Hello,

We supply refrigeration and plumbing fitters and want our own hand-held lever tube bender for half-inch tube. They often work on pipe that is already joined at both ends, so the tool has to go on from the side, anywhere along the tube.

The tube is 12.7 mm outside diameter with a wall up to 0.9 mm, in soft copper, aluminium or thin steel. The bend radius is 38.1 mm at the centre line, within 0.5 mm, to match the charts our customers use. We need any angle up to 180 degrees, plus 5 degrees for springback. The fitter should read 45, 90, 135 and 180 degrees on the tool, and place a 90 degree bend from a length measured from either end of the tube. Bends must not kink, and the tool must not nick the tube.

At the middle of the grip, the pull should stay under 150 N on soft copper and 250 N on steel. The fitter often needs a hand for the tube, so the moving parts must stay where he leaves them.

With its handles folded together the tool should fit a 500 mm bag, and it should weigh no more than 2 kg. It will fall 2 m from ladders onto concrete and must still work. It lives in damp vans and is used with oily gloves, so it must not rust within a winter or slip in the hand.

We expect to sell about 8,000 a year and can pay 30 euros apiece, delivered. How and where you have it made is up to you.

Regards,
Purchasing, hand tools

# The design

**What the tube asks of the hand**

The tube's plastic section modulus is (12.7³ − 10.9³)/6 = 126 mm³. At a flow stress of about 200 MPa, soft copper takes 25 N m to bend. Steel at about 400 MPa takes 50 N m. I add a quarter for friction, which gives 31 and 62.5 N m at the lever.

The steel limit of 250 N needs an arm of at least 250 mm. I place the middle of the grip about 316 mm out from the wheel's centre, measured along the tube being bent, so steel takes about 200 N and copper about 100 N. The 500 mm bag would allow more, but the pull is already within its limits and a longer handle adds mass.

**Pressing the tube round without kinking it**

The tube is bent round a fixed wheel. It could be pressed on by a roller or by a grooved shoe. A roller 20 mm past the point where the bend starts would put 50 N m / 20 mm = 2.5 kN on a short patch of thin wall. A shoe whose heel bears 37 mm past that point needs 1.35 kN and guides the tube along its length, so I use a shoe.

The wheel's groove is 12.9 mm wide with its root at 31.75 mm radius, which puts the tube's centre line at 38.1 mm. The groove is a half circle with walls that run 0.8 mm further, so the tube cannot spread. The shoe covers the rest, its sole 0.5 mm clear of the rim.

**Getting on from the side**

A shoe fixed to a lever on the wheel's centre would stay 39.5 mm from that centre. A tube in the groove stands out to 44.5 mm, so it would have to be threaded in from its end. The shoe therefore has its own pivot, 62 mm from the wheel's centre, on a link. It tips away to open. When it closes, a lug on its back meets the link's edge, and shoe, link and handle then turn as one lever.

A second link in front would halve the bending in the pins, but it would cover the scale and shut the side where the tube enters. I keep one link, at the back, and let the pins stand out from it. The 1.35 kN acts 10 mm from the link's face, so a 10.4 mm shank (110 mm³) sees about 120 MPa.

The wheel's rim is cut away behind zero, and the link swings 15° back past zero. The tube slips in at a slant between wheel and hook.

**Catching the tail**

A hooked finger holds the tube's tail 26 mm below the wheel's centre, where it takes 50 N m / 26 mm = 1.9 kN. The tube bears on an edge rounded to R3, and below that the cradle leans away by 2.5°. The arm runs behind the tube and leaves the front open.

**Letting the handles cross**

At zero the handles stand 99° apart, and past a right angle they must pass each other. The fixed handle starts 21.5 mm in front of the shoe's mid-plane and leans 8° further forward. The grips then pass with about 27 mm or more between them.

**Staying where it is left**

Wave washers under the pin heads press wheel and shoe against the link. One washer gives 900 N, or about 1.4 N m of drag (900 N × 0.1 × 8 mm × two faces). The lever's weight asks about 0.6 N m of that joint. The wheel has two nested washers and twice the drag, so lowering the handle closes the shoe before the link starts to swing.

**Steel, and how each piece is made**

The handles fit on 13.4 mm spigots. At 200 N and 263 mm a spigot sees about 220 MPa, and about 400 MPa in its root radius. That rules out zinc or aluminium die castings. Hook head and shoe are drop forged in 42CrMo4, then quenched and tempered to 32 HRC, which yields at about 850 MPa. The wheel is a C45 forging, left untempered. Its 3.55 mm groove walls have to survive falls.

- **Forgings:** these need 7° of draft, rounded corners and at least 1 mm of stock on cut faces. Machining the same shapes from solid would waste most of the steel and work against the 30 euro limit.
- **Wheel and hook head:** a single forging would save a screw and a dowel, but its arm and neck would stand in the way of turning the groove. As a separate piece, the wheel has its groove and bore turned in one chucking.
- **Link:** laser cut from 10 mm S355 plate, which needs no press tool. Both pin seats are bored in one set-up.
- **Pins:** cold headed from 23MnB4 wire, ground, and riveted into the link. Turned shoulder bolts with locked nuts would cost more.
- **Handles:** sawn from 17 × 2 mm drawn tube, about 0.23 kg each. Solid bar would be 0.55 kg each and would take the tool to about 2.35 kg.
- **Grips:** moulded in TPE, 24 mm across and fluted.

All steel pieces made for the tool are zinc plated.

**Bought parts**

An M8 × 20 socket screw clamps the wheel to the hook head, with 12 mm of thread engaged. The fixed handle tries to pry that seat open with about 50 N m, which puts roughly 3 kN on the screw. A 6 × 16 mm dowel beside it stops the wheel from slipping. The three wave washers are DIN 137 B 10.

**Order of assembly**

1. Press the dowel into the wheel.
2. Slide a handle on each spigot with retaining compound, and stake it twice.
3. Seat the wheel on the hook head and tighten the screw with locking compound.
4. Lay the link in the riveting fixture with wheel and shoe on it, then add the greased washers.
5. Push the pins through from the front, press them home in the link and rivet the tails.
6. Push on the grips, then check drag and zero, and bend a sample.

**Check against the brief**

- **On from the side:** to be tested. I estimate an opening of about 15 mm at the back stop, but it passes the tube only over the last 8° or so. The link must be swung at least 7° back past zero.
- **Tube size and radius:** size met, with 12.9 mm grooves. Radius missed on springy tube: it is 38.1 mm on the wheel, but 5° of springback on a 180° bend would open it to about 39.2 mm. The wheel's groove must be turned tighter, to about 37.5 mm at the centre line (37.5 × 185/180 = 38.5 mm), and its rim 0.6 mm smaller in radius to clear the shoe, if trial bends show that soft copper still reaches 37.6 mm and springy tube stays within 38.6 mm.
- **180° plus 5°:** met, 199° of travel.
- **Reading angles:** met. Nine ticks stand every 22.5°, with longer ones every 45°. Bare ticks would leave the fitter to count them, so the long ones have their figures engraved, 3.7 mm high, from 0 to 180.
- **90° bend from a measured length:** met by calculation, from either end, with the length taken to the inside of the bend. The L tick, for the hook's end, stands at 31.75 mm. For the other end the centre-line arc asks for 59.8 − 31.75 = 28.1 mm, and the R tick stands there. Laid out on the inside arc it would stand at 18.1 mm, and that leg would come out about 10 mm short. The two ticks are under 4 mm apart, so each has its letter.
- **No kinks or nicks:** to be tested.
- **Pull:** met by calculation, about 100 N on copper and 200 N on steel, against limits of 150 and 250 N.
- **Staying put:** to be tested. The sums give about twice the drag needed.
- **500 mm bag:** met, about 430 mm with the handles together.
- **2 kg:** met, about 1.7 kg.
- **2 m drop:** to be tested.
- **Rust and oily gloves:** to be tested. The wave washers are only blackened and the screw has no finish specified, so both must be ordered with a zinc flake coating. The grips hold only by stretch and a knurl, and must be glued if they creep.
- **30 euros:** not costed. Forgings, sawn tube, a laser-cut link and riveted pins serve it, but quotes for 8,000 a year, with tooling and delivery, have to show it before release.

Two more weak spots stay open. The moving parts pass the fixed neck by about 2 mm in the working range, and at the 199° stop the shoe's pin head clears the fixed handle by only about 0.4 mm. Forging tolerances and pivot play have yet to be added up against both gaps; if they use them up, the fixed neck must move further forward. The pins are unhardened rivets, so a worn joint cannot be taken apart for repair. The buyer must say whether that will do; if not, shoulder bolts with locked nuts must replace them.

The model that follows still has the wheel's groove at 38.1 mm. Besides the quotes and the points left open above, two steps hold up its release:

1. Bend copper, aluminium and steel on a trial wheel, with link and hook brought in to suit.
2. Check both legs of a 90° bend against the L and R ticks.

design.py (build123d, millimetres) builds the pieces and their assembly, and ends with product, the parts list, where each made piece names the folder of its shop programs. Its other words: bodies: what moves as one, the first standing still; joins: how the copies of a body hold; joints: a tree, each at 0 in the pose drawn; holds_by: the pair that keeps a setting, or hand, or load; stops: copies that meet at the end of a range; springs: their two ends; order: each copy with the way it comes from, and how far; show: about six seconds of the product at work; stands: false if it is held, hung or bolted down; set: formed after fitting; yearly: how many are made in a year; spec: the ratings, loads, sizes and flows of such a product.

FILE: design.py
"""Lever tube bender for 1/2 inch tube, 180 degrees."""
from math import cos, pi, radians, sin, tan

from build123d import *


TUBE_D, BEND_R = 12.7, 38.1  # 1/2 inch OD refrigeration tube, radius at its centre line
TORQUE = 50_000  # N mm, to bend 12.7 x 0.9 steel tube; soft copper takes half
DRAG = 0.25  # what friction on the tube and in the pivots adds to that
GROOVE_R = TUBE_D / 2 + 0.1
ROOT_R = BEND_R - TUBE_D / 2
WIDTH = 20  # wheel and shoe
PIVOT_SPAN = 62
PIVOT_D = 10.5  # the bore of a DIN 137 B 10 washer
MOUTH_D, MOUTH_ANGLE = 11.5, 60  # the pin's lead-in
DRAFT, STOCK = 7, 1  # forgings: draft, and stock on cut faces
SLANT = (WIDTH / 2 + STOCK) * tan(radians(DRAFT))  # what the draft takes off a side wall
NECK_PAST = 10  # a neck's outline runs on past its shoulder, and is cut back
TICK_W, TICK_DEEP = 1.2, 0.57  # engraved as a 90 degree vee
FIGURE_BAR, FIGURE_W, FIGURE_DEEP, FIGURE_STEP = 1.6, 0.5, 0.25, 2.7  # engraved in straight strokes; drawn square
BARS = [(0, 1, 0), (0, 0, 0), (0, -1, 0), (-0.5, 0.5, 90), (0.5, 0.5, 90),
        (-0.5, -0.5, 90), (0.5, -0.5, 90), (0, -0.5, -45)]  # each stroke's middle, in bars, and its angle
FIGURES = {"0": "023456", "1": "46", "3": "01246", "4": "1346", "5": "01236", "8": "0123456", "9": "012346",
           "R": "013457", "L": "235"}  # the strokes in each

# Wheel
WHEEL_R, WHEEL_EDGE = 39, 0.5
FLAT = 21.5  # the seat, below the centre
RELIEF, RELIEF_ANGLE = 25.5, 38  # loading relief: distance from the centre at the parting, slope
FIELD_R, FIELD_DEEP, FIELD_RIM, FIELD_DRAFT, BOSS_D = 26.5, 1.5, 2, 15, 22
BACK_STOCK = 4  # forged on the back to chuck by, and faced off
TICKS, TICK_STEP, TICK_OUT, TICK_LONG, TICK_SHORT = 9, 22.5, 38, 5, 4
FIGURE_AT = 30  # between the field and the long ticks

# Locking screw, ISO 4762 M8 x 20, set with locking compound
SCREW_X, SCREW_D, SCREW_L, SCREW_PITCH = 10, 8, 20, 1.25
SCREW_HEAD_D, SCREW_HEAD_H, SCREW_KEY = 13, 8, 6
CLEAR_D, SINK_D, SINK_DEEP = 9, 15, 8.5
TAP_DEEP, TAP_DRILL_DEEP = 16, 18.5

# Dowel, ISO 2338 6 x 16: it places the wheel along its seat and stops it from slipping
DOWEL_X, DOWEL_D, DOWEL_L = -3, 6, 16
DOWEL_HOLE, DOWEL_DEEP = 6.1, 8.5

# Hook head, about its die parting, which lies DROP under the wheel's centre
DROP, BLOCK_H, BLOCK_EDGE, BLOCK_CORNER = 30, 16, 2.5, 4
BLOCK_X0, BLOCK_X1, BLOCK_FRONT = -11, 28, -17
BLOCK_BACK = 18
SHOULDER_W, SHOULDER_H, SEAT_W = 3, 2, WIDTH + 0.2
FINGER_X0, FINGER_X1, FINGER_TIP, FINGER_H = -53, -42, -8, 12
ARM_FRONT, ARM_RISE, ARM_EDGE, ARM_CORNER = 7.5, 2.5, 1.5, 2.6
RAKE = 2.5  # of the cradle in the finger, so that it holds the tube
FLARE_R, FLARE_Z, FLARE_THROAT = 3, 4, GROOVE_R - 0.05  # the cradle's mouth is rounded, so as not to nick the tube
HOOK_NECK_AT, LEAN = (42.5, -21.5), -8  # the handle leans forward, so that the other can cross it
NECK_W, NECK_BLEND, BEAD_D, BEAD_L = 17.5, 12, 19, 3.6

# Shoe, about its pivot
SOLE = WHEEL_R + 0.5 - PIVOT_SPAN
SHOE_GROOVE = BEND_R + 0.1 - PIVOT_SPAN  # the groove's floor stands 0.2 off the tube
EYE_R, NOSE_SLOPE, HEEL_X = 10.5, 12, 37
PAD_SLOPE, PAD_END_SLOPE, PAD_SOLE_R, PAD_TIP_R, PAD_EDGE = 22, 66, 9, 3.5, 1.5
BODY_T, BODY_EDGE, BACK_SLOPE, BACK_R = 17, 7, 13, 45
HEEL_OUT, HEEL_SLOPE, HEEL_R, THROAT_R = 6, 58, 11, 3
LEAD_R, LEAD_ANGLE = 40, 20  # the groove curves away at the heel, so as not to scrape the tube
NOSE_ANGLE = 40  # at the nose it follows the pivot, so that the shoe closes without denting the tube
SHOE_NECK_AT, RISE = (56, -4.5), 9
COLLAR_D, COLLAR_L = 16, 8
MARKS = {"0": 0, "45": ROOT_R * tan(pi / 8), "R": BEND_R * pi / 2 - ROOT_R, "L": ROOT_R}  # to the inside of the bend
MARK_L, MARK_UP, FIGURE_UP = 4, 2.5, 7.2

# Link, and the stop lug on the shoe's back that bears on its edge
LINK_W, LINK_T, LINK_HOLE, LINK_SINK = 20, 10, 6.5, 0.3
PIN_DEEP = 7  # each pin's full shank stands so deep in the link, size for size, and is tight once plated
LUG_W, LUG_L, LUG_H, LUG_R = 10, 9, 7, 1.5
LUG_AT = ((LINK_W + LUG_W) / 2, -15)

# Wave washers, DIN 137 B 10: one on the shoe, and two nested on the wheel, so that the shoe closes before the link swings
WASHER_D, WASHER_T, WASHER_FREE = 21, 1, 2.1
WASHER_GAP, WASHER_FORCE = WASHER_FREE - 0.5, 900  # one washer as fitted, in mm and N
BOSS_Z, SPOT_D = WIDTH / 2 - WASHER_T, BOSS_D + 2  # the wheel's boss is faced down for the second washer

# Pivot pins: the shank carries the bending; the thin tail only keeps it in, and is riveted orbitally
HEAD_D, HEAD_H, HEAD_EDGE = 18, 3, 0.8
SHANK_D, SHANK_L, TAIL_D, PIN_EDGE = PIVOT_D - 0.1, WIDTH + WASHER_GAP, LINK_HOLE - 0.1, 0.3
RIVET_D, RIVET_H = 10, 3

# Handles: tube, slid on spigots with retaining compound, and staked into two dimples
HANDLE_D, HANDLE_L, HANDLE_EDGE = 17, 310, 0.3
HANDLE_WALL, SOCKET_D, SOCKET_L, SOCKET_SINK = 2, 13.5, 38, 0.8
SPIGOT_D, SPIGOT_L, SPIGOT_LEAD, SPIGOT_ROOT = SOCKET_D - 0.1, 35, 1.5, 1
DENTS, DENT_DEEP, DENT_D = (6.5, 20), 1.2, 7.5
KNURL_L = 15  # on each handle under its grip; drawn plain

# Grips: radii along the length
GRIP_L, GRIP_D, GRIP_CAP, GRIP_DOME = 100, 24, 3, 1.5
GRIP_MOUTH, GRIP_WAIST, GRIP_NECK, GRIP_KNOB = (2, 11.5), (5, 10.8), (89, 10.8), (92, 11.8)
GRIP_BARREL = [(22, 11.8), (45, GRIP_D / 2), (68, 11.8)]
GRIP_BORE = HANDLE_D - 0.8  # stretched on
VENT_D, VENT_AT = 1.5, 5  # lets the air out as it is pushed on
FLUTES, FLUTE_R, FLUTE_DEEP = 10, 1.5, 1

BEND_RANGE, TIP_RANGE = (-104.9, 109), (0, 230)  # the link at 0 has bent 90 degrees

HOOK_NECK = Location(HOOK_NECK_AT, LEAN)
SHOE_NECK = Location(SHOE_NECK_AT, RISE)
SHOE_DENTS = SHOE_NECK * Rot(180, 0, 0)  # the moving handle is staked from behind
BELOW = (Align.CENTER, Align.CENTER, Align.MAX)
ABOVE = (Align.CENTER, Align.CENTER, Align.MIN)


def along(neck, x, y=0):
    """A point given along and across a handle's axis."""
    return tuple((neck * Pos(x, y)).position)[:2]


def line(point, angle):
    return Axis((*point, 0), (cos(radians(angle)), sin(radians(angle)), 0))


def tangent(angle, radius):
    """The line at that angle which touches a circle about the origin, with the circle on its right."""
    return line(along(Rot(0, 0, angle), 0, radius), angle)


def meeting(*lines):
    """The corners of the outline that these lines enclose."""
    return [tuple(a.intersect(b))[:2] for a, b in zip(lines, lines[1:] + lines[:1])]


def corner(sketch, *points):
    return [sketch.vertices().sort_by_distance((*p, 0))[0] for p in points]


def drafted(outline, height, edge):
    """A forged slab: drafted both ways from the parting, its top and bottom edges rounded."""
    with BuildPart() as slab:
        extrude(outline, height / 2, taper=DRAFT)
        fillet(slab.faces().sort_by(Axis.Z)[-1].edges(), edge)
        mirror(about=Plane.XY)
    return slab.part


def turned(points):
    """A solid of revolution about X, from its (x, radius) corners."""
    with BuildPart() as solid:
        with BuildSketch():
            Polygon(*points, align=None)
        revolve(axis=Axis.X)
    return solid.part


def stub(collar):
    """The forged stock for a spigot, and the collar behind it."""
    r, end = SPIGOT_D / 2 + STOCK, SPIGOT_L + STOCK
    return turned([(collar[-1][0], 0), (end + 1, 0), (end + 0.4, r - 1.5), (end - 1, r), (3 * STOCK, r), *collar])


def round_spigot(shoulder):
    """What the lathe takes off round a spigot; shoulder runs outward from the handle's end."""
    r, far = SPIGOT_D / 2, SPIGOT_L + 5
    with BuildPart() as chips:
        with BuildSketch() as section:
            Polygon((0, r), (SPIGOT_L - SPIGOT_LEAD, r), (SPIGOT_L, r - 0.5), (SPIGOT_L, 0), (far, 0),
                    (far, shoulder[-1][1]), *shoulder[::-1], align=None)
            fillet(corner(section, (0, r)), SPIGOT_ROOT)
        revolve(axis=Axis.X)
    return chips.part


def drilled(d, depth):
    """A blind hole along +Z, with the point of a 140 degree drill."""
    return Rot(0, -90, 0) * turned([(0, 0), (depth + d / 2 * tan(radians(20)), 0), (depth, d / 2), (0, d / 2)])


def dents(d):
    """The 140 degree cones that a staking punch or a drill's point leaves on top of a round of diameter d."""
    with BuildPart() as cones:
        with Locations([(x, 0, d / 2 - DENT_DEEP) for x in DENTS]):
            Cone(0, DENT_D / 2, DENT_D / 2 * tan(radians(20)), align=ABOVE)
    return cones.part


def wheel_outline(radius, relief, flat):
    with BuildSketch() as outline:
        Circle(radius)
        with Locations(Rot(0, 0, -RELIEF_ANGLE) * Pos(0, -relief), Pos(0, -flat)):
            Rectangle(4 * radius, radius, align=(Align.CENTER, Align.MAX), mode=Mode.SUBTRACT)
    return outline.sketch


def wheel_forging():
    with BuildSketch() as outline:
        add(wheel_outline(WHEEL_R + STOCK + SLANT, RELIEF, FLAT + STOCK + SLANT))
        fillet(outline.vertices(), 3.5)
    with BuildPart() as field:  # sunk round the boss; it runs out at the flat
        with BuildSketch(Plane.XY.offset(WIDTH / 2 - FIELD_DEEP)):
            add(wheel_outline(FIELD_R, RELIEF - SLANT - FIELD_RIM, WHEEL_R))
            Circle(BOSS_D / 2, mode=Mode.SUBTRACT)
        extrude(amount=FIELD_DEEP + 2 * STOCK, taper=-FIELD_DRAFT)
        fillet(field.faces().sort_by(Axis.Z)[0].edges(), 1)
    with BuildPart() as forging:
        extrude(outline.sketch, WIDTH / 2 + STOCK, taper=DRAFT)
        extrude(outline.sketch, -WIDTH / 2 - BACK_STOCK, taper=DRAFT)
        faces = forging.faces().sort_by(Axis.Z)
        fillet(faces[0].edges() + faces[-1].edges(), 1)
        add(field.part, mode=Mode.SUBTRACT)
    return forging.part


def figures(text):
    """The outline of engraved figures, centred."""
    with BuildSketch() as outline:
        for i, figure in enumerate(text):
            middle = (i - (len(text) - 1) / 2) * FIGURE_STEP
            for bar in FIGURES[figure]:
                x, y, angle = BARS[int(bar)]
                with Locations((middle + x * FIGURE_BAR, y * FIGURE_BAR)):
                    Rectangle(FIGURE_BAR + FIGURE_W, FIGURE_W, rotation=angle)
    return outline.sketch


def wheel_ticks():
    """Angle and length of each tick; zero is at the left."""
    return [(180 - i * TICK_STEP, TICK_SHORT if i % 2 else TICK_LONG) for i in range(TICKS)]


def make_wheel():
    with BuildPart() as wheel:
        with BuildSketch(Plane.XZ) as section:
            Rectangle(WHEEL_R, WIDTH, align=(Align.MIN, Align.CENTER))
            chamfer(section.vertices().group_by(Axis.X)[-1], WHEEL_EDGE)
            with Locations((ROOT_R + WHEEL_R / 2, 0)):
                SlotOverall(WHEEL_R, 2 * GROOVE_R, mode=Mode.SUBTRACT)  # a half circle and straight walls
        revolve(axis=Axis.Z)
        add(wheel_forging(), mode=Mode.INTERSECT)
        split(bisect_by=Plane.XZ.offset(FLAT), keep=Keep.BOTTOM)
        with Locations((0, 0, BOSS_Z)):
            Cylinder(SPOT_D / 2, FIELD_DEEP, align=ABOVE, mode=Mode.SUBTRACT)
            CounterSinkHole(PIVOT_D / 2, MOUTH_D / 2, counter_sink_angle=MOUTH_ANGLE)
        with BuildSketch(Plane.XY.offset(WIDTH / 2)):
            for angle, length in wheel_ticks():
                with PolarLocations(TICK_OUT - length / 2, 1, angle):
                    SlotOverall(length, TICK_W)
        extrude(amount=-TICK_DEEP, taper=45, mode=Mode.SUBTRACT)
        with BuildSketch(Plane.XY.offset(WIDTH / 2)):
            for angle, length in wheel_ticks()[::2]:  # the long ones
                add(Rot(0, 0, angle - 90) * Pos(0, FIGURE_AT) * figures(f"{180 - angle:.0f}"))
        extrude(amount=-FIGURE_DEEP, mode=Mode.SUBTRACT)
        with Locations(Location((SCREW_X, -FLAT, 0), (-90, 0, 0))):  # M8
            Cylinder(SCREW_D / 2, TAP_DEEP, align=ABOVE, mode=Mode.SUBTRACT)
            add(drilled(SCREW_D - SCREW_PITCH, TAP_DRILL_DEEP), mode=Mode.SUBTRACT)
        with Locations(Location((DOWEL_X, -FLAT, 0), (-90, 0, 0))):
            Cylinder(DOWEL_D / 2, DOWEL_DEEP, align=ABOVE, mode=Mode.SUBTRACT)
            add(drilled(DOWEL_D - 0.2, DOWEL_DEEP + 1), mode=Mode.SUBTRACT)
    return wheel.part


def hook_arm():
    """Arm and finger; the arm's top rises toward the block."""
    root = BLOCK_X0 + 6
    with BuildSketch() as plan:
        Polygon((FINGER_X0, FINGER_TIP), (FINGER_X1, FINGER_TIP), (FINGER_X1, ARM_FRONT), (root, ARM_FRONT),
                (root, BLOCK_BACK - 0.5), (FINGER_X0, BLOCK_BACK - 0.5), align=None)
        fillet(plan.vertices(), ARM_CORNER)
    with BuildPart() as arm:
        extrude(plan.sketch, FINGER_H * 0.75, both=True, taper=DRAFT)
        split(bisect_by=Plane.XY.offset(-FINGER_H / 2))
        split(bisect_by=Plane(Location((FINGER_X0, 0, FINGER_H / 2), (0, -ARM_RISE, 0))), keep=Keep.BOTTOM)
        faces = arm.faces().sort_by(Axis.Z)
        fillet(faces[0].edges() + faces[-1].edges(), ARM_EDGE)
    return arm.part


def hook_forging():
    r, seat = HANDLE_D / 2, DROP - FLAT
    with BuildSketch() as plan:
        front, back = [along(HOOK_NECK, -NECK_BLEND, side * NECK_W / 2) for side in (-1, 1)]
        ends = [along(HOOK_NECK, NECK_PAST, side * NECK_W / 2) for side in (-1, 1)]
        throat = (BLOCK_X1, back[1] - (BLOCK_X1 - back[0]) * tan(radians(-LEAN)))
        Polygon((BLOCK_X0, BLOCK_FRONT), front, *ends, throat, (BLOCK_X1, BLOCK_BACK), (BLOCK_X0, BLOCK_BACK), align=None)
        fillet(plan.vertices(), BLOCK_CORNER)
    with BuildSketch(Plane.XY.offset(BLOCK_H / 2 - 1)) as ledge:
        with Locations(((BLOCK_X0 + BLOCK_X1) / 2, 0)):
            RectangleRounded(BLOCK_X1 - BLOCK_X0 - 3, SEAT_W + 2 * SHOULDER_W + 1, 2.5)
    with BuildPart() as forging:
        add(drafted(plan.sketch, BLOCK_H, BLOCK_EDGE))
        with Locations(HOOK_NECK):  # the square neck runs out into a round one, and a bead
            add(turned([(-NECK_BLEND, r + 3), (-BEAD_L - 1, r - 0.2), (NECK_PAST + 5, 2), (NECK_PAST + 5, r + 3)]), mode=Mode.SUBTRACT)
            add(stub([(STOCK, r), (-BEAD_L - 1, r - 0.7)]))
        with Locations(HOOK_NECK * Location((0.3 - BEAD_L / 2, 0), (0, 90, 0))):
            Torus((BEAD_D - BEAD_L) / 2, BEAD_L / 2)
        add(hook_arm())
        extrude(ledge.sketch, seat + SHOULDER_H - BLOCK_H / 2 + 1, taper=DRAFT)
        fillet(forging.faces().sort_by(Axis.Z)[-1].edges(), 1)
    return forging.part


def cradle():
    """The axis of the tube's cradle in the finger; the tube lies on it where the mouth's radius ends."""
    return Location((GROOVE_R - BEND_R - TUBE_D / 2, 0, FLARE_Z), (0, RAKE, 0))


def make_hook_head():
    with BuildPart() as head:
        add(hook_forging())
        with Locations(HOOK_NECK):
            add(round_spigot([(0, BEAD_D)]), mode=Mode.SUBTRACT)
            add(dents(SPIGOT_D), mode=Mode.SUBTRACT)
        with Locations(((BLOCK_X0 + BLOCK_X1) / 2, 0, DROP - FLAT)):  # the wheel's seat
            Box(BLOCK_X1 - BLOCK_X0, SEAT_W, 2 * SHOULDER_H, align=ABOVE, mode=Mode.SUBTRACT)
        with Locations(cradle()):
            Cylinder(GROOVE_R, 3 * FINGER_H, mode=Mode.SUBTRACT)
        with BuildSketch(Plane.XZ.shift_origin(cradle().position)):
            Rectangle(FLARE_THROAT + FLARE_R, FINGER_H, align=Align.MIN)
            with Locations((FLARE_THROAT + FLARE_R, 0)):
                Circle(FLARE_R, mode=Mode.SUBTRACT)
        revolve(axis=Axis(cradle().position, (0, 0, 1)), mode=Mode.SUBTRACT)
        with Locations(Location((SCREW_X, 0, -BLOCK_H / 2), (180, 0, 0))):
            CounterBoreHole(CLEAR_D / 2, SINK_D / 2, SINK_DEEP)
        with Locations(Location((DOWEL_X, 0, DROP - FLAT), (180, 0, 0))):
            add(drilled(DOWEL_HOLE, DOWEL_DEEP), mode=Mode.SUBTRACT)
    return head.part


def shoe_forging():
    r, eye, swell = BODY_T / 2, EYE_R - 0.5, COLLAR_D / 2 + 1.2 * STOCK
    with BuildSketch() as body:
        brow, toe, heel, throat, end_low, end_high, saddle = points = meeting(
            tangent(-BACK_SLOPE, eye), tangent(90 + NOSE_SLOPE, eye), line((0, SOLE - 2 * STOCK), 0),
            line((HEEL_X + HEEL_OUT, SOLE), HEEL_SLOPE), line(along(SHOE_NECK, 0, -r), RISE),
            line(along(SHOE_NECK, NECK_PAST), 90 + RISE), line(along(SHOE_NECK, 0, r), RISE))
        Polygon(*points, align=None)
        for at, radius in ((brow, eye), (heel, HEEL_R), (throat, THROAT_R), (saddle, BACK_R)):
            fillet(corner(body, at), radius)
        fillet(corner(body, toe, end_low, end_high), BODY_EDGE + 0.8)
    with BuildSketch() as pad:
        brow, nose, heel, tip = points = meeting(
            tangent(-PAD_SLOPE, EYE_R), tangent(90 + NOSE_SLOPE, EYE_R), line((0, SOLE - 2 * STOCK - SLANT), 0),
            line((HEEL_X, SOLE), PAD_END_SLOPE))
        Polygon(*points, align=None)
        fillet(corner(pad, brow), EYE_R)
        fillet(corner(pad, nose, heel), PAD_SOLE_R)
        fillet(corner(pad, tip), PAD_TIP_R)
    with BuildPart() as forging:
        add(drafted(body.sketch, BODY_T, BODY_EDGE))
        add(drafted(pad.sketch, WIDTH + 2 * STOCK, PAD_EDGE))
        with Locations(SHOE_NECK):
            add(stub([(STOCK, swell), (1.5 - COLLAR_L, swell), (-COLLAR_L, r - 1)]))
        with BuildSketch(Plane.XY.offset(STOCK - WIDTH / 2)):
            with Locations(LUG_AT):
                RectangleRounded(LUG_W + 4 * STOCK, LUG_L + 4 * STOCK, LUG_R + 2 * STOCK)
        extrude(amount=-LUG_H - STOCK, taper=DRAFT)
        back = forging.faces().filter_by(Plane.XY).sort_by(Axis.Z)[1]
        fillet(back.inner_wires()[0].edges(), 2)
        fillet(forging.faces().sort_by(Axis.Z)[0].edges(), 1)
    return forging.part


def make_shoe():
    with BuildPart() as shoe:
        with Locations((0, SOLE)):  # the milled faces, sole and lug
            Box(200, 50, WIDTH, align=(Align.CENTER, Align.MIN, Align.CENTER))
        with BuildSketch(Plane.XY.offset(-WIDTH / 2)):
            with Locations(LUG_AT):
                RectangleRounded(LUG_W, LUG_L, LUG_R)
        extrude(amount=-LUG_H - STOCK)
        add(shoe_forging(), mode=Mode.INTERSECT)
        with Locations(SHOE_NECK):
            r = COLLAR_D / 2
            add(round_spigot([(0, r), (-COLLAR_L, r), (-COLLAR_L, COLLAR_D)]), mode=Mode.SUBTRACT)
        with Locations(SHOE_DENTS):
            add(dents(SPIGOT_D), mode=Mode.SUBTRACT)
        with BuildLine() as groove:
            CenterArc((0, 0), -SHOE_GROOVE, 270 - NOSE_ANGLE, NOSE_ANGLE)
            sole = Line((0, SHOE_GROOVE), (HEEL_X, SHOE_GROOVE))
            JernArc(sole @ 1, sole % 1, LEAD_R, LEAD_ANGLE)
        with BuildSketch(Plane(groove.wire() @ 0, x_dir=(0, 0, 1), z_dir=groove.wire() % 0)):
            Circle(GROOVE_R)
        sweep(path=groove.wire(), mode=Mode.SUBTRACT)
        with Locations((0, 0, WIDTH / 2)):
            CounterSinkHole(PIVOT_D / 2, MOUTH_D / 2, counter_sink_angle=MOUTH_ANGLE)
        with BuildSketch(Plane.XY.offset(WIDTH / 2)):
            with Locations([(x, SOLE + MARK_UP) for x in MARKS.values()]):
                SlotOverall(MARK_L, TICK_W, rotation=90)
        extrude(amount=-TICK_DEEP, taper=45, mode=Mode.SUBTRACT)
        with BuildSketch(Plane.XY.offset(WIDTH / 2)):
            for text, x in MARKS.items():
                add(Pos(x, SOLE + FIGURE_UP) * figures(text))
        extrude(amount=-FIGURE_DEEP, mode=Mode.SUBTRACT)
    return shoe.part


def make_link():
    with BuildPart() as link:
        with BuildSketch():
            SlotCenterToCenter(PIVOT_SPAN, LINK_W, rotation=90)
        extrude(amount=LINK_T)
        with Locations((0, 0, LINK_T - PIN_DEEP)), GridLocations(0, PIVOT_SPAN, 1, 2):
            Cylinder(SHANK_D / 2, PIN_DEEP, align=ABOVE, mode=Mode.SUBTRACT)
            CounterSinkHole(LINK_HOLE / 2, LINK_HOLE / 2 + LINK_SINK, counter_sink_angle=90)
    return link.part


def pin_blank(tail):
    """A shouldered rivet whose tail ends so far behind z = 0, the link's face."""
    r, t, top = SHANK_D / 2, TAIL_D / 2, SHANK_L + HEAD_H
    with BuildPart() as pin:
        with BuildSketch(Plane.XZ) as section:
            Polygon((0, -tail), (t, -tail), (t, -PIN_DEEP), (r, -PIN_DEEP), (r, SHANK_L), (HEAD_D / 2, SHANK_L),
                    (HEAD_D / 2, top), (0, top), align=None)
            fillet(corner(section, (t, -tail), (t, -PIN_DEEP), (r, -PIN_DEEP)), PIN_EDGE)
            fillet(corner(section, (HEAD_D / 2, top)), HEAD_EDGE)
        revolve(axis=Axis.Z)
    return pin.part

def make_pivot_pin():
    with BuildPart() as pin:
        add(pin_blank(LINK_T + RIVET_H / 2))
        with Locations((0, 0, -LINK_T)):  # the tail, riveted over
            Cylinder(RIVET_D / 2, RIVET_H, align=BELOW)
        fillet(pin.faces().sort_by(Axis.Z)[0].edges(), RIVET_H * 0.8)
    return pin.part


def handle_blank():
    r, bore, socket, e = HANDLE_D / 2, HANDLE_D / 2 - HANDLE_WALL, SOCKET_D / 2, HANDLE_EDGE
    return turned([(0, socket + SOCKET_SINK), (SOCKET_SINK, socket), (SOCKET_L, socket), (SOCKET_L, bore), (HANDLE_L, bore),
                   (HANDLE_L, r - e), (HANDLE_L - e, r), (e, r), (0, r - e)])


def make_handle():
    with BuildPart() as handle:
        add(handle_blank())
        add(dents(SPIGOT_D))  # the wall, driven into the spigot's dimples
        add(dents(HANDLE_D), mode=Mode.SUBTRACT)
    return handle.part


def make_grip():
    r, end = GRIP_D / 2, GRIP_L - GRIP_DOME
    with BuildPart() as grip:
        with BuildSketch() as section:
            with BuildLine():
                Polyline((0, 0), (0, GRIP_MOUTH[1]), GRIP_MOUTH)
                Spline(GRIP_MOUTH, GRIP_WAIST, tangents=((1, -0.5), (1, 0)))
                Spline(GRIP_WAIST, *GRIP_BARREL, GRIP_NECK, tangents=((1, 0), (1, 0)))
                Polyline(GRIP_NECK, GRIP_KNOB, (end, GRIP_KNOB[1]))
                TangentArc((GRIP_L, 0), (end, GRIP_KNOB[1]), tangent=(0, 1))
                Line((GRIP_L, 0), (0, 0))
            make_face()
            fillet(corner(section, (end, GRIP_KNOB[1])), 2)
            fillet(corner(section, (0, GRIP_MOUTH[1])), 0.8)
            Rectangle(GRIP_L - GRIP_CAP, GRIP_BORE / 2, align=Align.MIN, mode=Mode.SUBTRACT)
        revolve(axis=Axis.X)
        with BuildSketch(Plane.YZ.offset(GRIP_WAIST[0])):
            with PolarLocations(r - FLUTE_DEEP + FLUTE_R, FLUTES, 180 / FLUTES):
                Circle(FLUTE_R)
        extrude(amount=GRIP_NECK[0] - GRIP_WAIST[0], mode=Mode.SUBTRACT)
        with Locations(Location((GRIP_L, VENT_AT, 0), (0, 90, 0))):
            Hole(VENT_D / 2, 2 * GRIP_CAP)
    return grip.part

def make_locking_screw():
    with BuildPart() as screw:
        Cylinder(SCREW_D / 2, SCREW_L, align=BELOW)
        Cylinder(SCREW_HEAD_D / 2, SCREW_HEAD_H, align=ABOVE)
        with BuildSketch(Plane.XY.offset(SCREW_HEAD_H)):
            RegularPolygon(SCREW_KEY / 2, 6, major_radius=False)
        extrude(amount=-SCREW_HEAD_H / 2, mode=Mode.SUBTRACT)
    return screw.part


def make_dowel():
    with BuildPart() as dowel:
        Cylinder(DOWEL_D / 2, DOWEL_L, align=ABOVE)
        chamfer(dowel.edges().filter_by(GeomType.CIRCLE), DOWEL_D / 10)
    return dowel.part


def make_wave_washer():
    """As fitted: its troughs lie on z = 0, and its crests press on the pin's head."""
    step = (WASHER_D + PIVOT_D) / 4
    with BuildPart() as washer:
        with BuildSketch(Plane.XZ):
            with BuildLine():
                under, over = [Spline([(i * step, z if i % 2 else z + WASHER_GAP - WASHER_T) for i in range(-2, 3)],
                                      tangents=((1, 0), (1, 0))) for z in (0, WASHER_T)]
                Line(under @ 0, over @ 0)
                Line(under @ 1, over @ 1)
            make_face()
        extrude(amount=WASHER_D, both=True)
        Cylinder(WASHER_D / 2, 2 * WASHER_FREE, mode=Mode.INTERSECT)
        Hole(PIVOT_D / 2)
    return washer.part


CENTRE_Z = DROP + GRIP_D / 2
WHEEL = Location((0, 0, CENTRE_Z), (90, 0, 0))
SHOE = WHEEL * Pos(0, PIVOT_SPAN)
HOOK = Pos(0, 0, CENTRE_Z - DROP)
HANDLES = [HOOK * HOOK_NECK, SHOE * SHOE_DENTS]
WASHERS = [WHEEL * Pos(0, 0, BOSS_Z), SHOE * Pos(0, 0, WIDTH / 2), WHEEL * Pos(0, 0, BOSS_Z + WASHER_T)]
GRIP_AT = HANDLE_L + GRIP_CAP - GRIP_L
FIXED_WAY, MOVING_WAY = [list(h.x_axis.direction) for h in HANDLES]

if __name__ == "__main__":
    handle, grip, pin, washer = make_handle(), make_grip(), make_pivot_pin(), make_wave_washer()
    assembly = Compound(children=[
        HOOK * make_hook_head(),  # Hook head-1
        HOOK * Pos(DOWEL_X, 0, DROP - FLAT - DOWEL_L / 2) * make_dowel(),  # Dowel-1
        WHEEL * make_wheel(),  # Wheel-1
        HOOK * Location((SCREW_X, 0, SINK_DEEP - BLOCK_H / 2), (180, 0, 0)) * make_locking_screw(),  # Locking screw-1
        WHEEL * Pos(0, PIVOT_SPAN / 2, -WIDTH / 2 - LINK_T) * make_link(),  # Link-1
        SHOE * make_shoe(),  # Shoe-1
        *[at * Pos(0, 0, -WIDTH / 2) * pin for at in (WHEEL, SHOE)],  # Pivot pin
        *[at * washer for at in WASHERS],  # Wave washer
        *[at * handle for at in HANDLES],  # Handle
        *[at * Pos(GRIP_AT, 0) * grip for at in HANDLES],  # Grip
    ])

product = {
    "name": "Lever tube bender, 1/2 inch",
    "yearly": 8000,
    "pieces": {
        # Hook head and shoe are quenched and tempered; the wheel stays as forged
        "Hook head": {"folder": "hook_head", "material": "alloy steel 42CrMo4", "finish": "zinc steel"},
        "Wheel": {"folder": "wheel", "material": "steel C45", "finish": "zinc steel",
                  "threads": [{"male": False, "d": SCREW_D, "pitch": SCREW_PITCH,
                               "from": [SCREW_X, -FLAT, 0], "to": [SCREW_X, TAP_DEEP - FLAT, 0]}]},
        "Shoe": {"folder": "shoe", "material": "alloy steel 42CrMo4", "finish": "zinc steel"},
        "Link": {"folder": "link", "material": "structural steel S355", "finish": "zinc steel"},
        "Pivot pin": {"folder": "pivot_pin", "material": "bolt steel 23MnB4", "finish": "zinc steel", "set": True},
        "Handle": {"folder": "handle", "material": "structural steel S355", "finish": "zinc steel", "set": True},
        "Grip": {"folder": "grip", "material": "TPE", "finish": "black rubber"},
        "Locking screw": {"bought": f"ISO4762 M{SCREW_D}x{SCREW_L}"},
        "Dowel": {"bought": f"ISO2338 {DOWEL_D}x{DOWEL_L}"},
        "Wave washer": {"bought": f"wave spring washer DIN 137 B 10, {PIVOT_D} x {WASHER_D} x {WASHER_T}, "
                                  f"free length {WASHER_FREE}, {WASHER_FORCE} N as fitted",
                        "material": "spring steel", "finish": "blackened steel"},
    },
    "bodies": {
        "frame": ["Hook head-1", "Dowel-1", "Wheel-1", "Locking screw-1", "Handle-1", "Grip-1"],
        "link": ["Link-1", "Pivot pin-1", "Pivot pin-2", "Wave washer-1", "Wave washer-2", "Wave washer-3"],
        "lever": ["Shoe-1", "Handle-2", "Grip-2"],
    },
    "joins": [
        ["Handle-1", "Hook head-1", "stake"], ["Handle-2", "Shoe-1", "stake"],  # two dents each
        ["Handle-1", "Hook head-1", "glue"], ["Handle-2", "Shoe-1", "glue"],  # retaining compound fills the play
        ["Dowel-1", "Wheel-1", "press"],  # m6 in a reamed hole; the hook head shuts it in
        ["Grip-1", "Handle-1", "press"], ["Grip-2", "Handle-2", "press"],  # stretched over the knurl
        ["Pivot pin-1", "Link-1", "stake"], ["Pivot pin-2", "Link-1", "stake"],  # each shoulder is drawn down on its seat's floor
    ],
    "joints": [
        {"name": "bend", "type": "hinge", "on": "frame", "moves": "link", "at": list(WHEEL.position),
         "axis": [0, 1, 0], "range": list(BEND_RANGE), "holds_by": ["Wave washer-1", "Wheel-1"]},
        {"name": "tip", "type": "hinge", "on": "link", "moves": "lever", "at": list(SHOE.position),
         "axis": [0, -1, 0], "range": list(TIP_RANGE), "holds_by": ["Wave washer-2", "Shoe-1"]},
    ],
    "springs": [{"copy": f"Wave washer-{n}", "from": [body, list(at.position)],
                 "to": ["link", list((at * Pos(0, 0, WASHER_GAP)).position)]}
                for n, (body, at) in enumerate(zip(("frame", "lever", "frame"), WASHERS), 1)],
    "stops": [
        {"joint": "bend", "at": BEND_RANGE[0], "between": ["Link-1", "Hook head-1"]},
        {"joint": "bend", "at": BEND_RANGE[1], "between": ["Link-1", "Hook head-1"]},
        {"joint": "tip", "at": TIP_RANGE[0], "between": ["Shoe-1", "Link-1"]},  # the lug
        {"joint": "tip", "at": TIP_RANGE[1], "between": ["Shoe-1", "Wheel-1"]},
    ],
    "order": [
        {"put": ["Hook head-1"]},
        {"put": ["Handle-1"], "from": FIXED_WAY, "travel": SPIGOT_L + 10},
        {"group": "wheel", "steps": [
            {"put": ["Wheel-1"]},
            {"put": ["Dowel-1"], "from": [0, 0, -1], "travel": 20}]},
        {"put": ["@wheel"], "from": [0, 0, 1], "travel": 20},
        {"put": ["Locking screw-1"], "from": [0, 0, -1], "travel": 40},
        {"group": "lever", "steps": [
            {"put": ["Shoe-1"]},
            {"put": ["Handle-2"], "from": MOVING_WAY, "travel": SPIGOT_L + 10}]},
        {"put": ["Link-1"], "from": [0, 1, 0], "travel": 20},  # in the riveting fixture
        {"put": ["@lever"], "from": [0, -1, 0], "travel": 40},
        {"put": ["Wave washer-1", "Wave washer-2"], "from": [0, -1, 0], "travel": 20},  # greased
        {"put": ["Wave washer-3"], "from": [0, -1, 0], "travel": 20},
        {"put": ["Pivot pin-1", "Pivot pin-2"], "from": [0, -1, 0], "travel": 45},
        {"put": ["Grip-1"], "from": FIXED_WAY, "travel": GRIP_L + 10},
        {"put": ["Grip-2"], "from": MOVING_WAY, "travel": GRIP_L + 10},
    ],
    "show": [
        {"move": {"bend": -104.5}, "seconds": 1.2},  # back past zero
        {"move": {"tip": 115}, "seconds": 0.8},  # the shoe opens for the tube
        {"move": {"bend": -90, "tip": 0}, "seconds": 1},  # and closes at zero
        {"move": {"bend": 93}, "seconds": 2.5},  # a 180 degree bend, with springback
        {"move": {"bend": 0}, "seconds": 1},
    ],
    "stands": False,  # held in both hands
    "spec": {"size": [420, None, None], "grams": 1700,
             "loads": [  # thin steel tube: the hand, and the tube on the shoe's heel and in the hook
        {"joint": "bend", "newtons": round(TORQUE * (1 + DRAG) / (SHOE_NECK_AT[0] + GRIP_AT + GRIP_L / 2))},
        {"on": "Shoe-1", "newtons": round(TORQUE / HEEL_X), "way": [0, 0, 1],
         "at": [HEEL_X, 0, CENTRE_Z + BEND_R + GROOVE_R]},
        {"on": "Hook head-1", "newtons": round(TORQUE / (DROP - FLARE_Z)), "way": [-1, 0, 0],
         "at": [-BEND_R - TUBE_D / 2, 0, CENTRE_Z - DROP]}]},
}
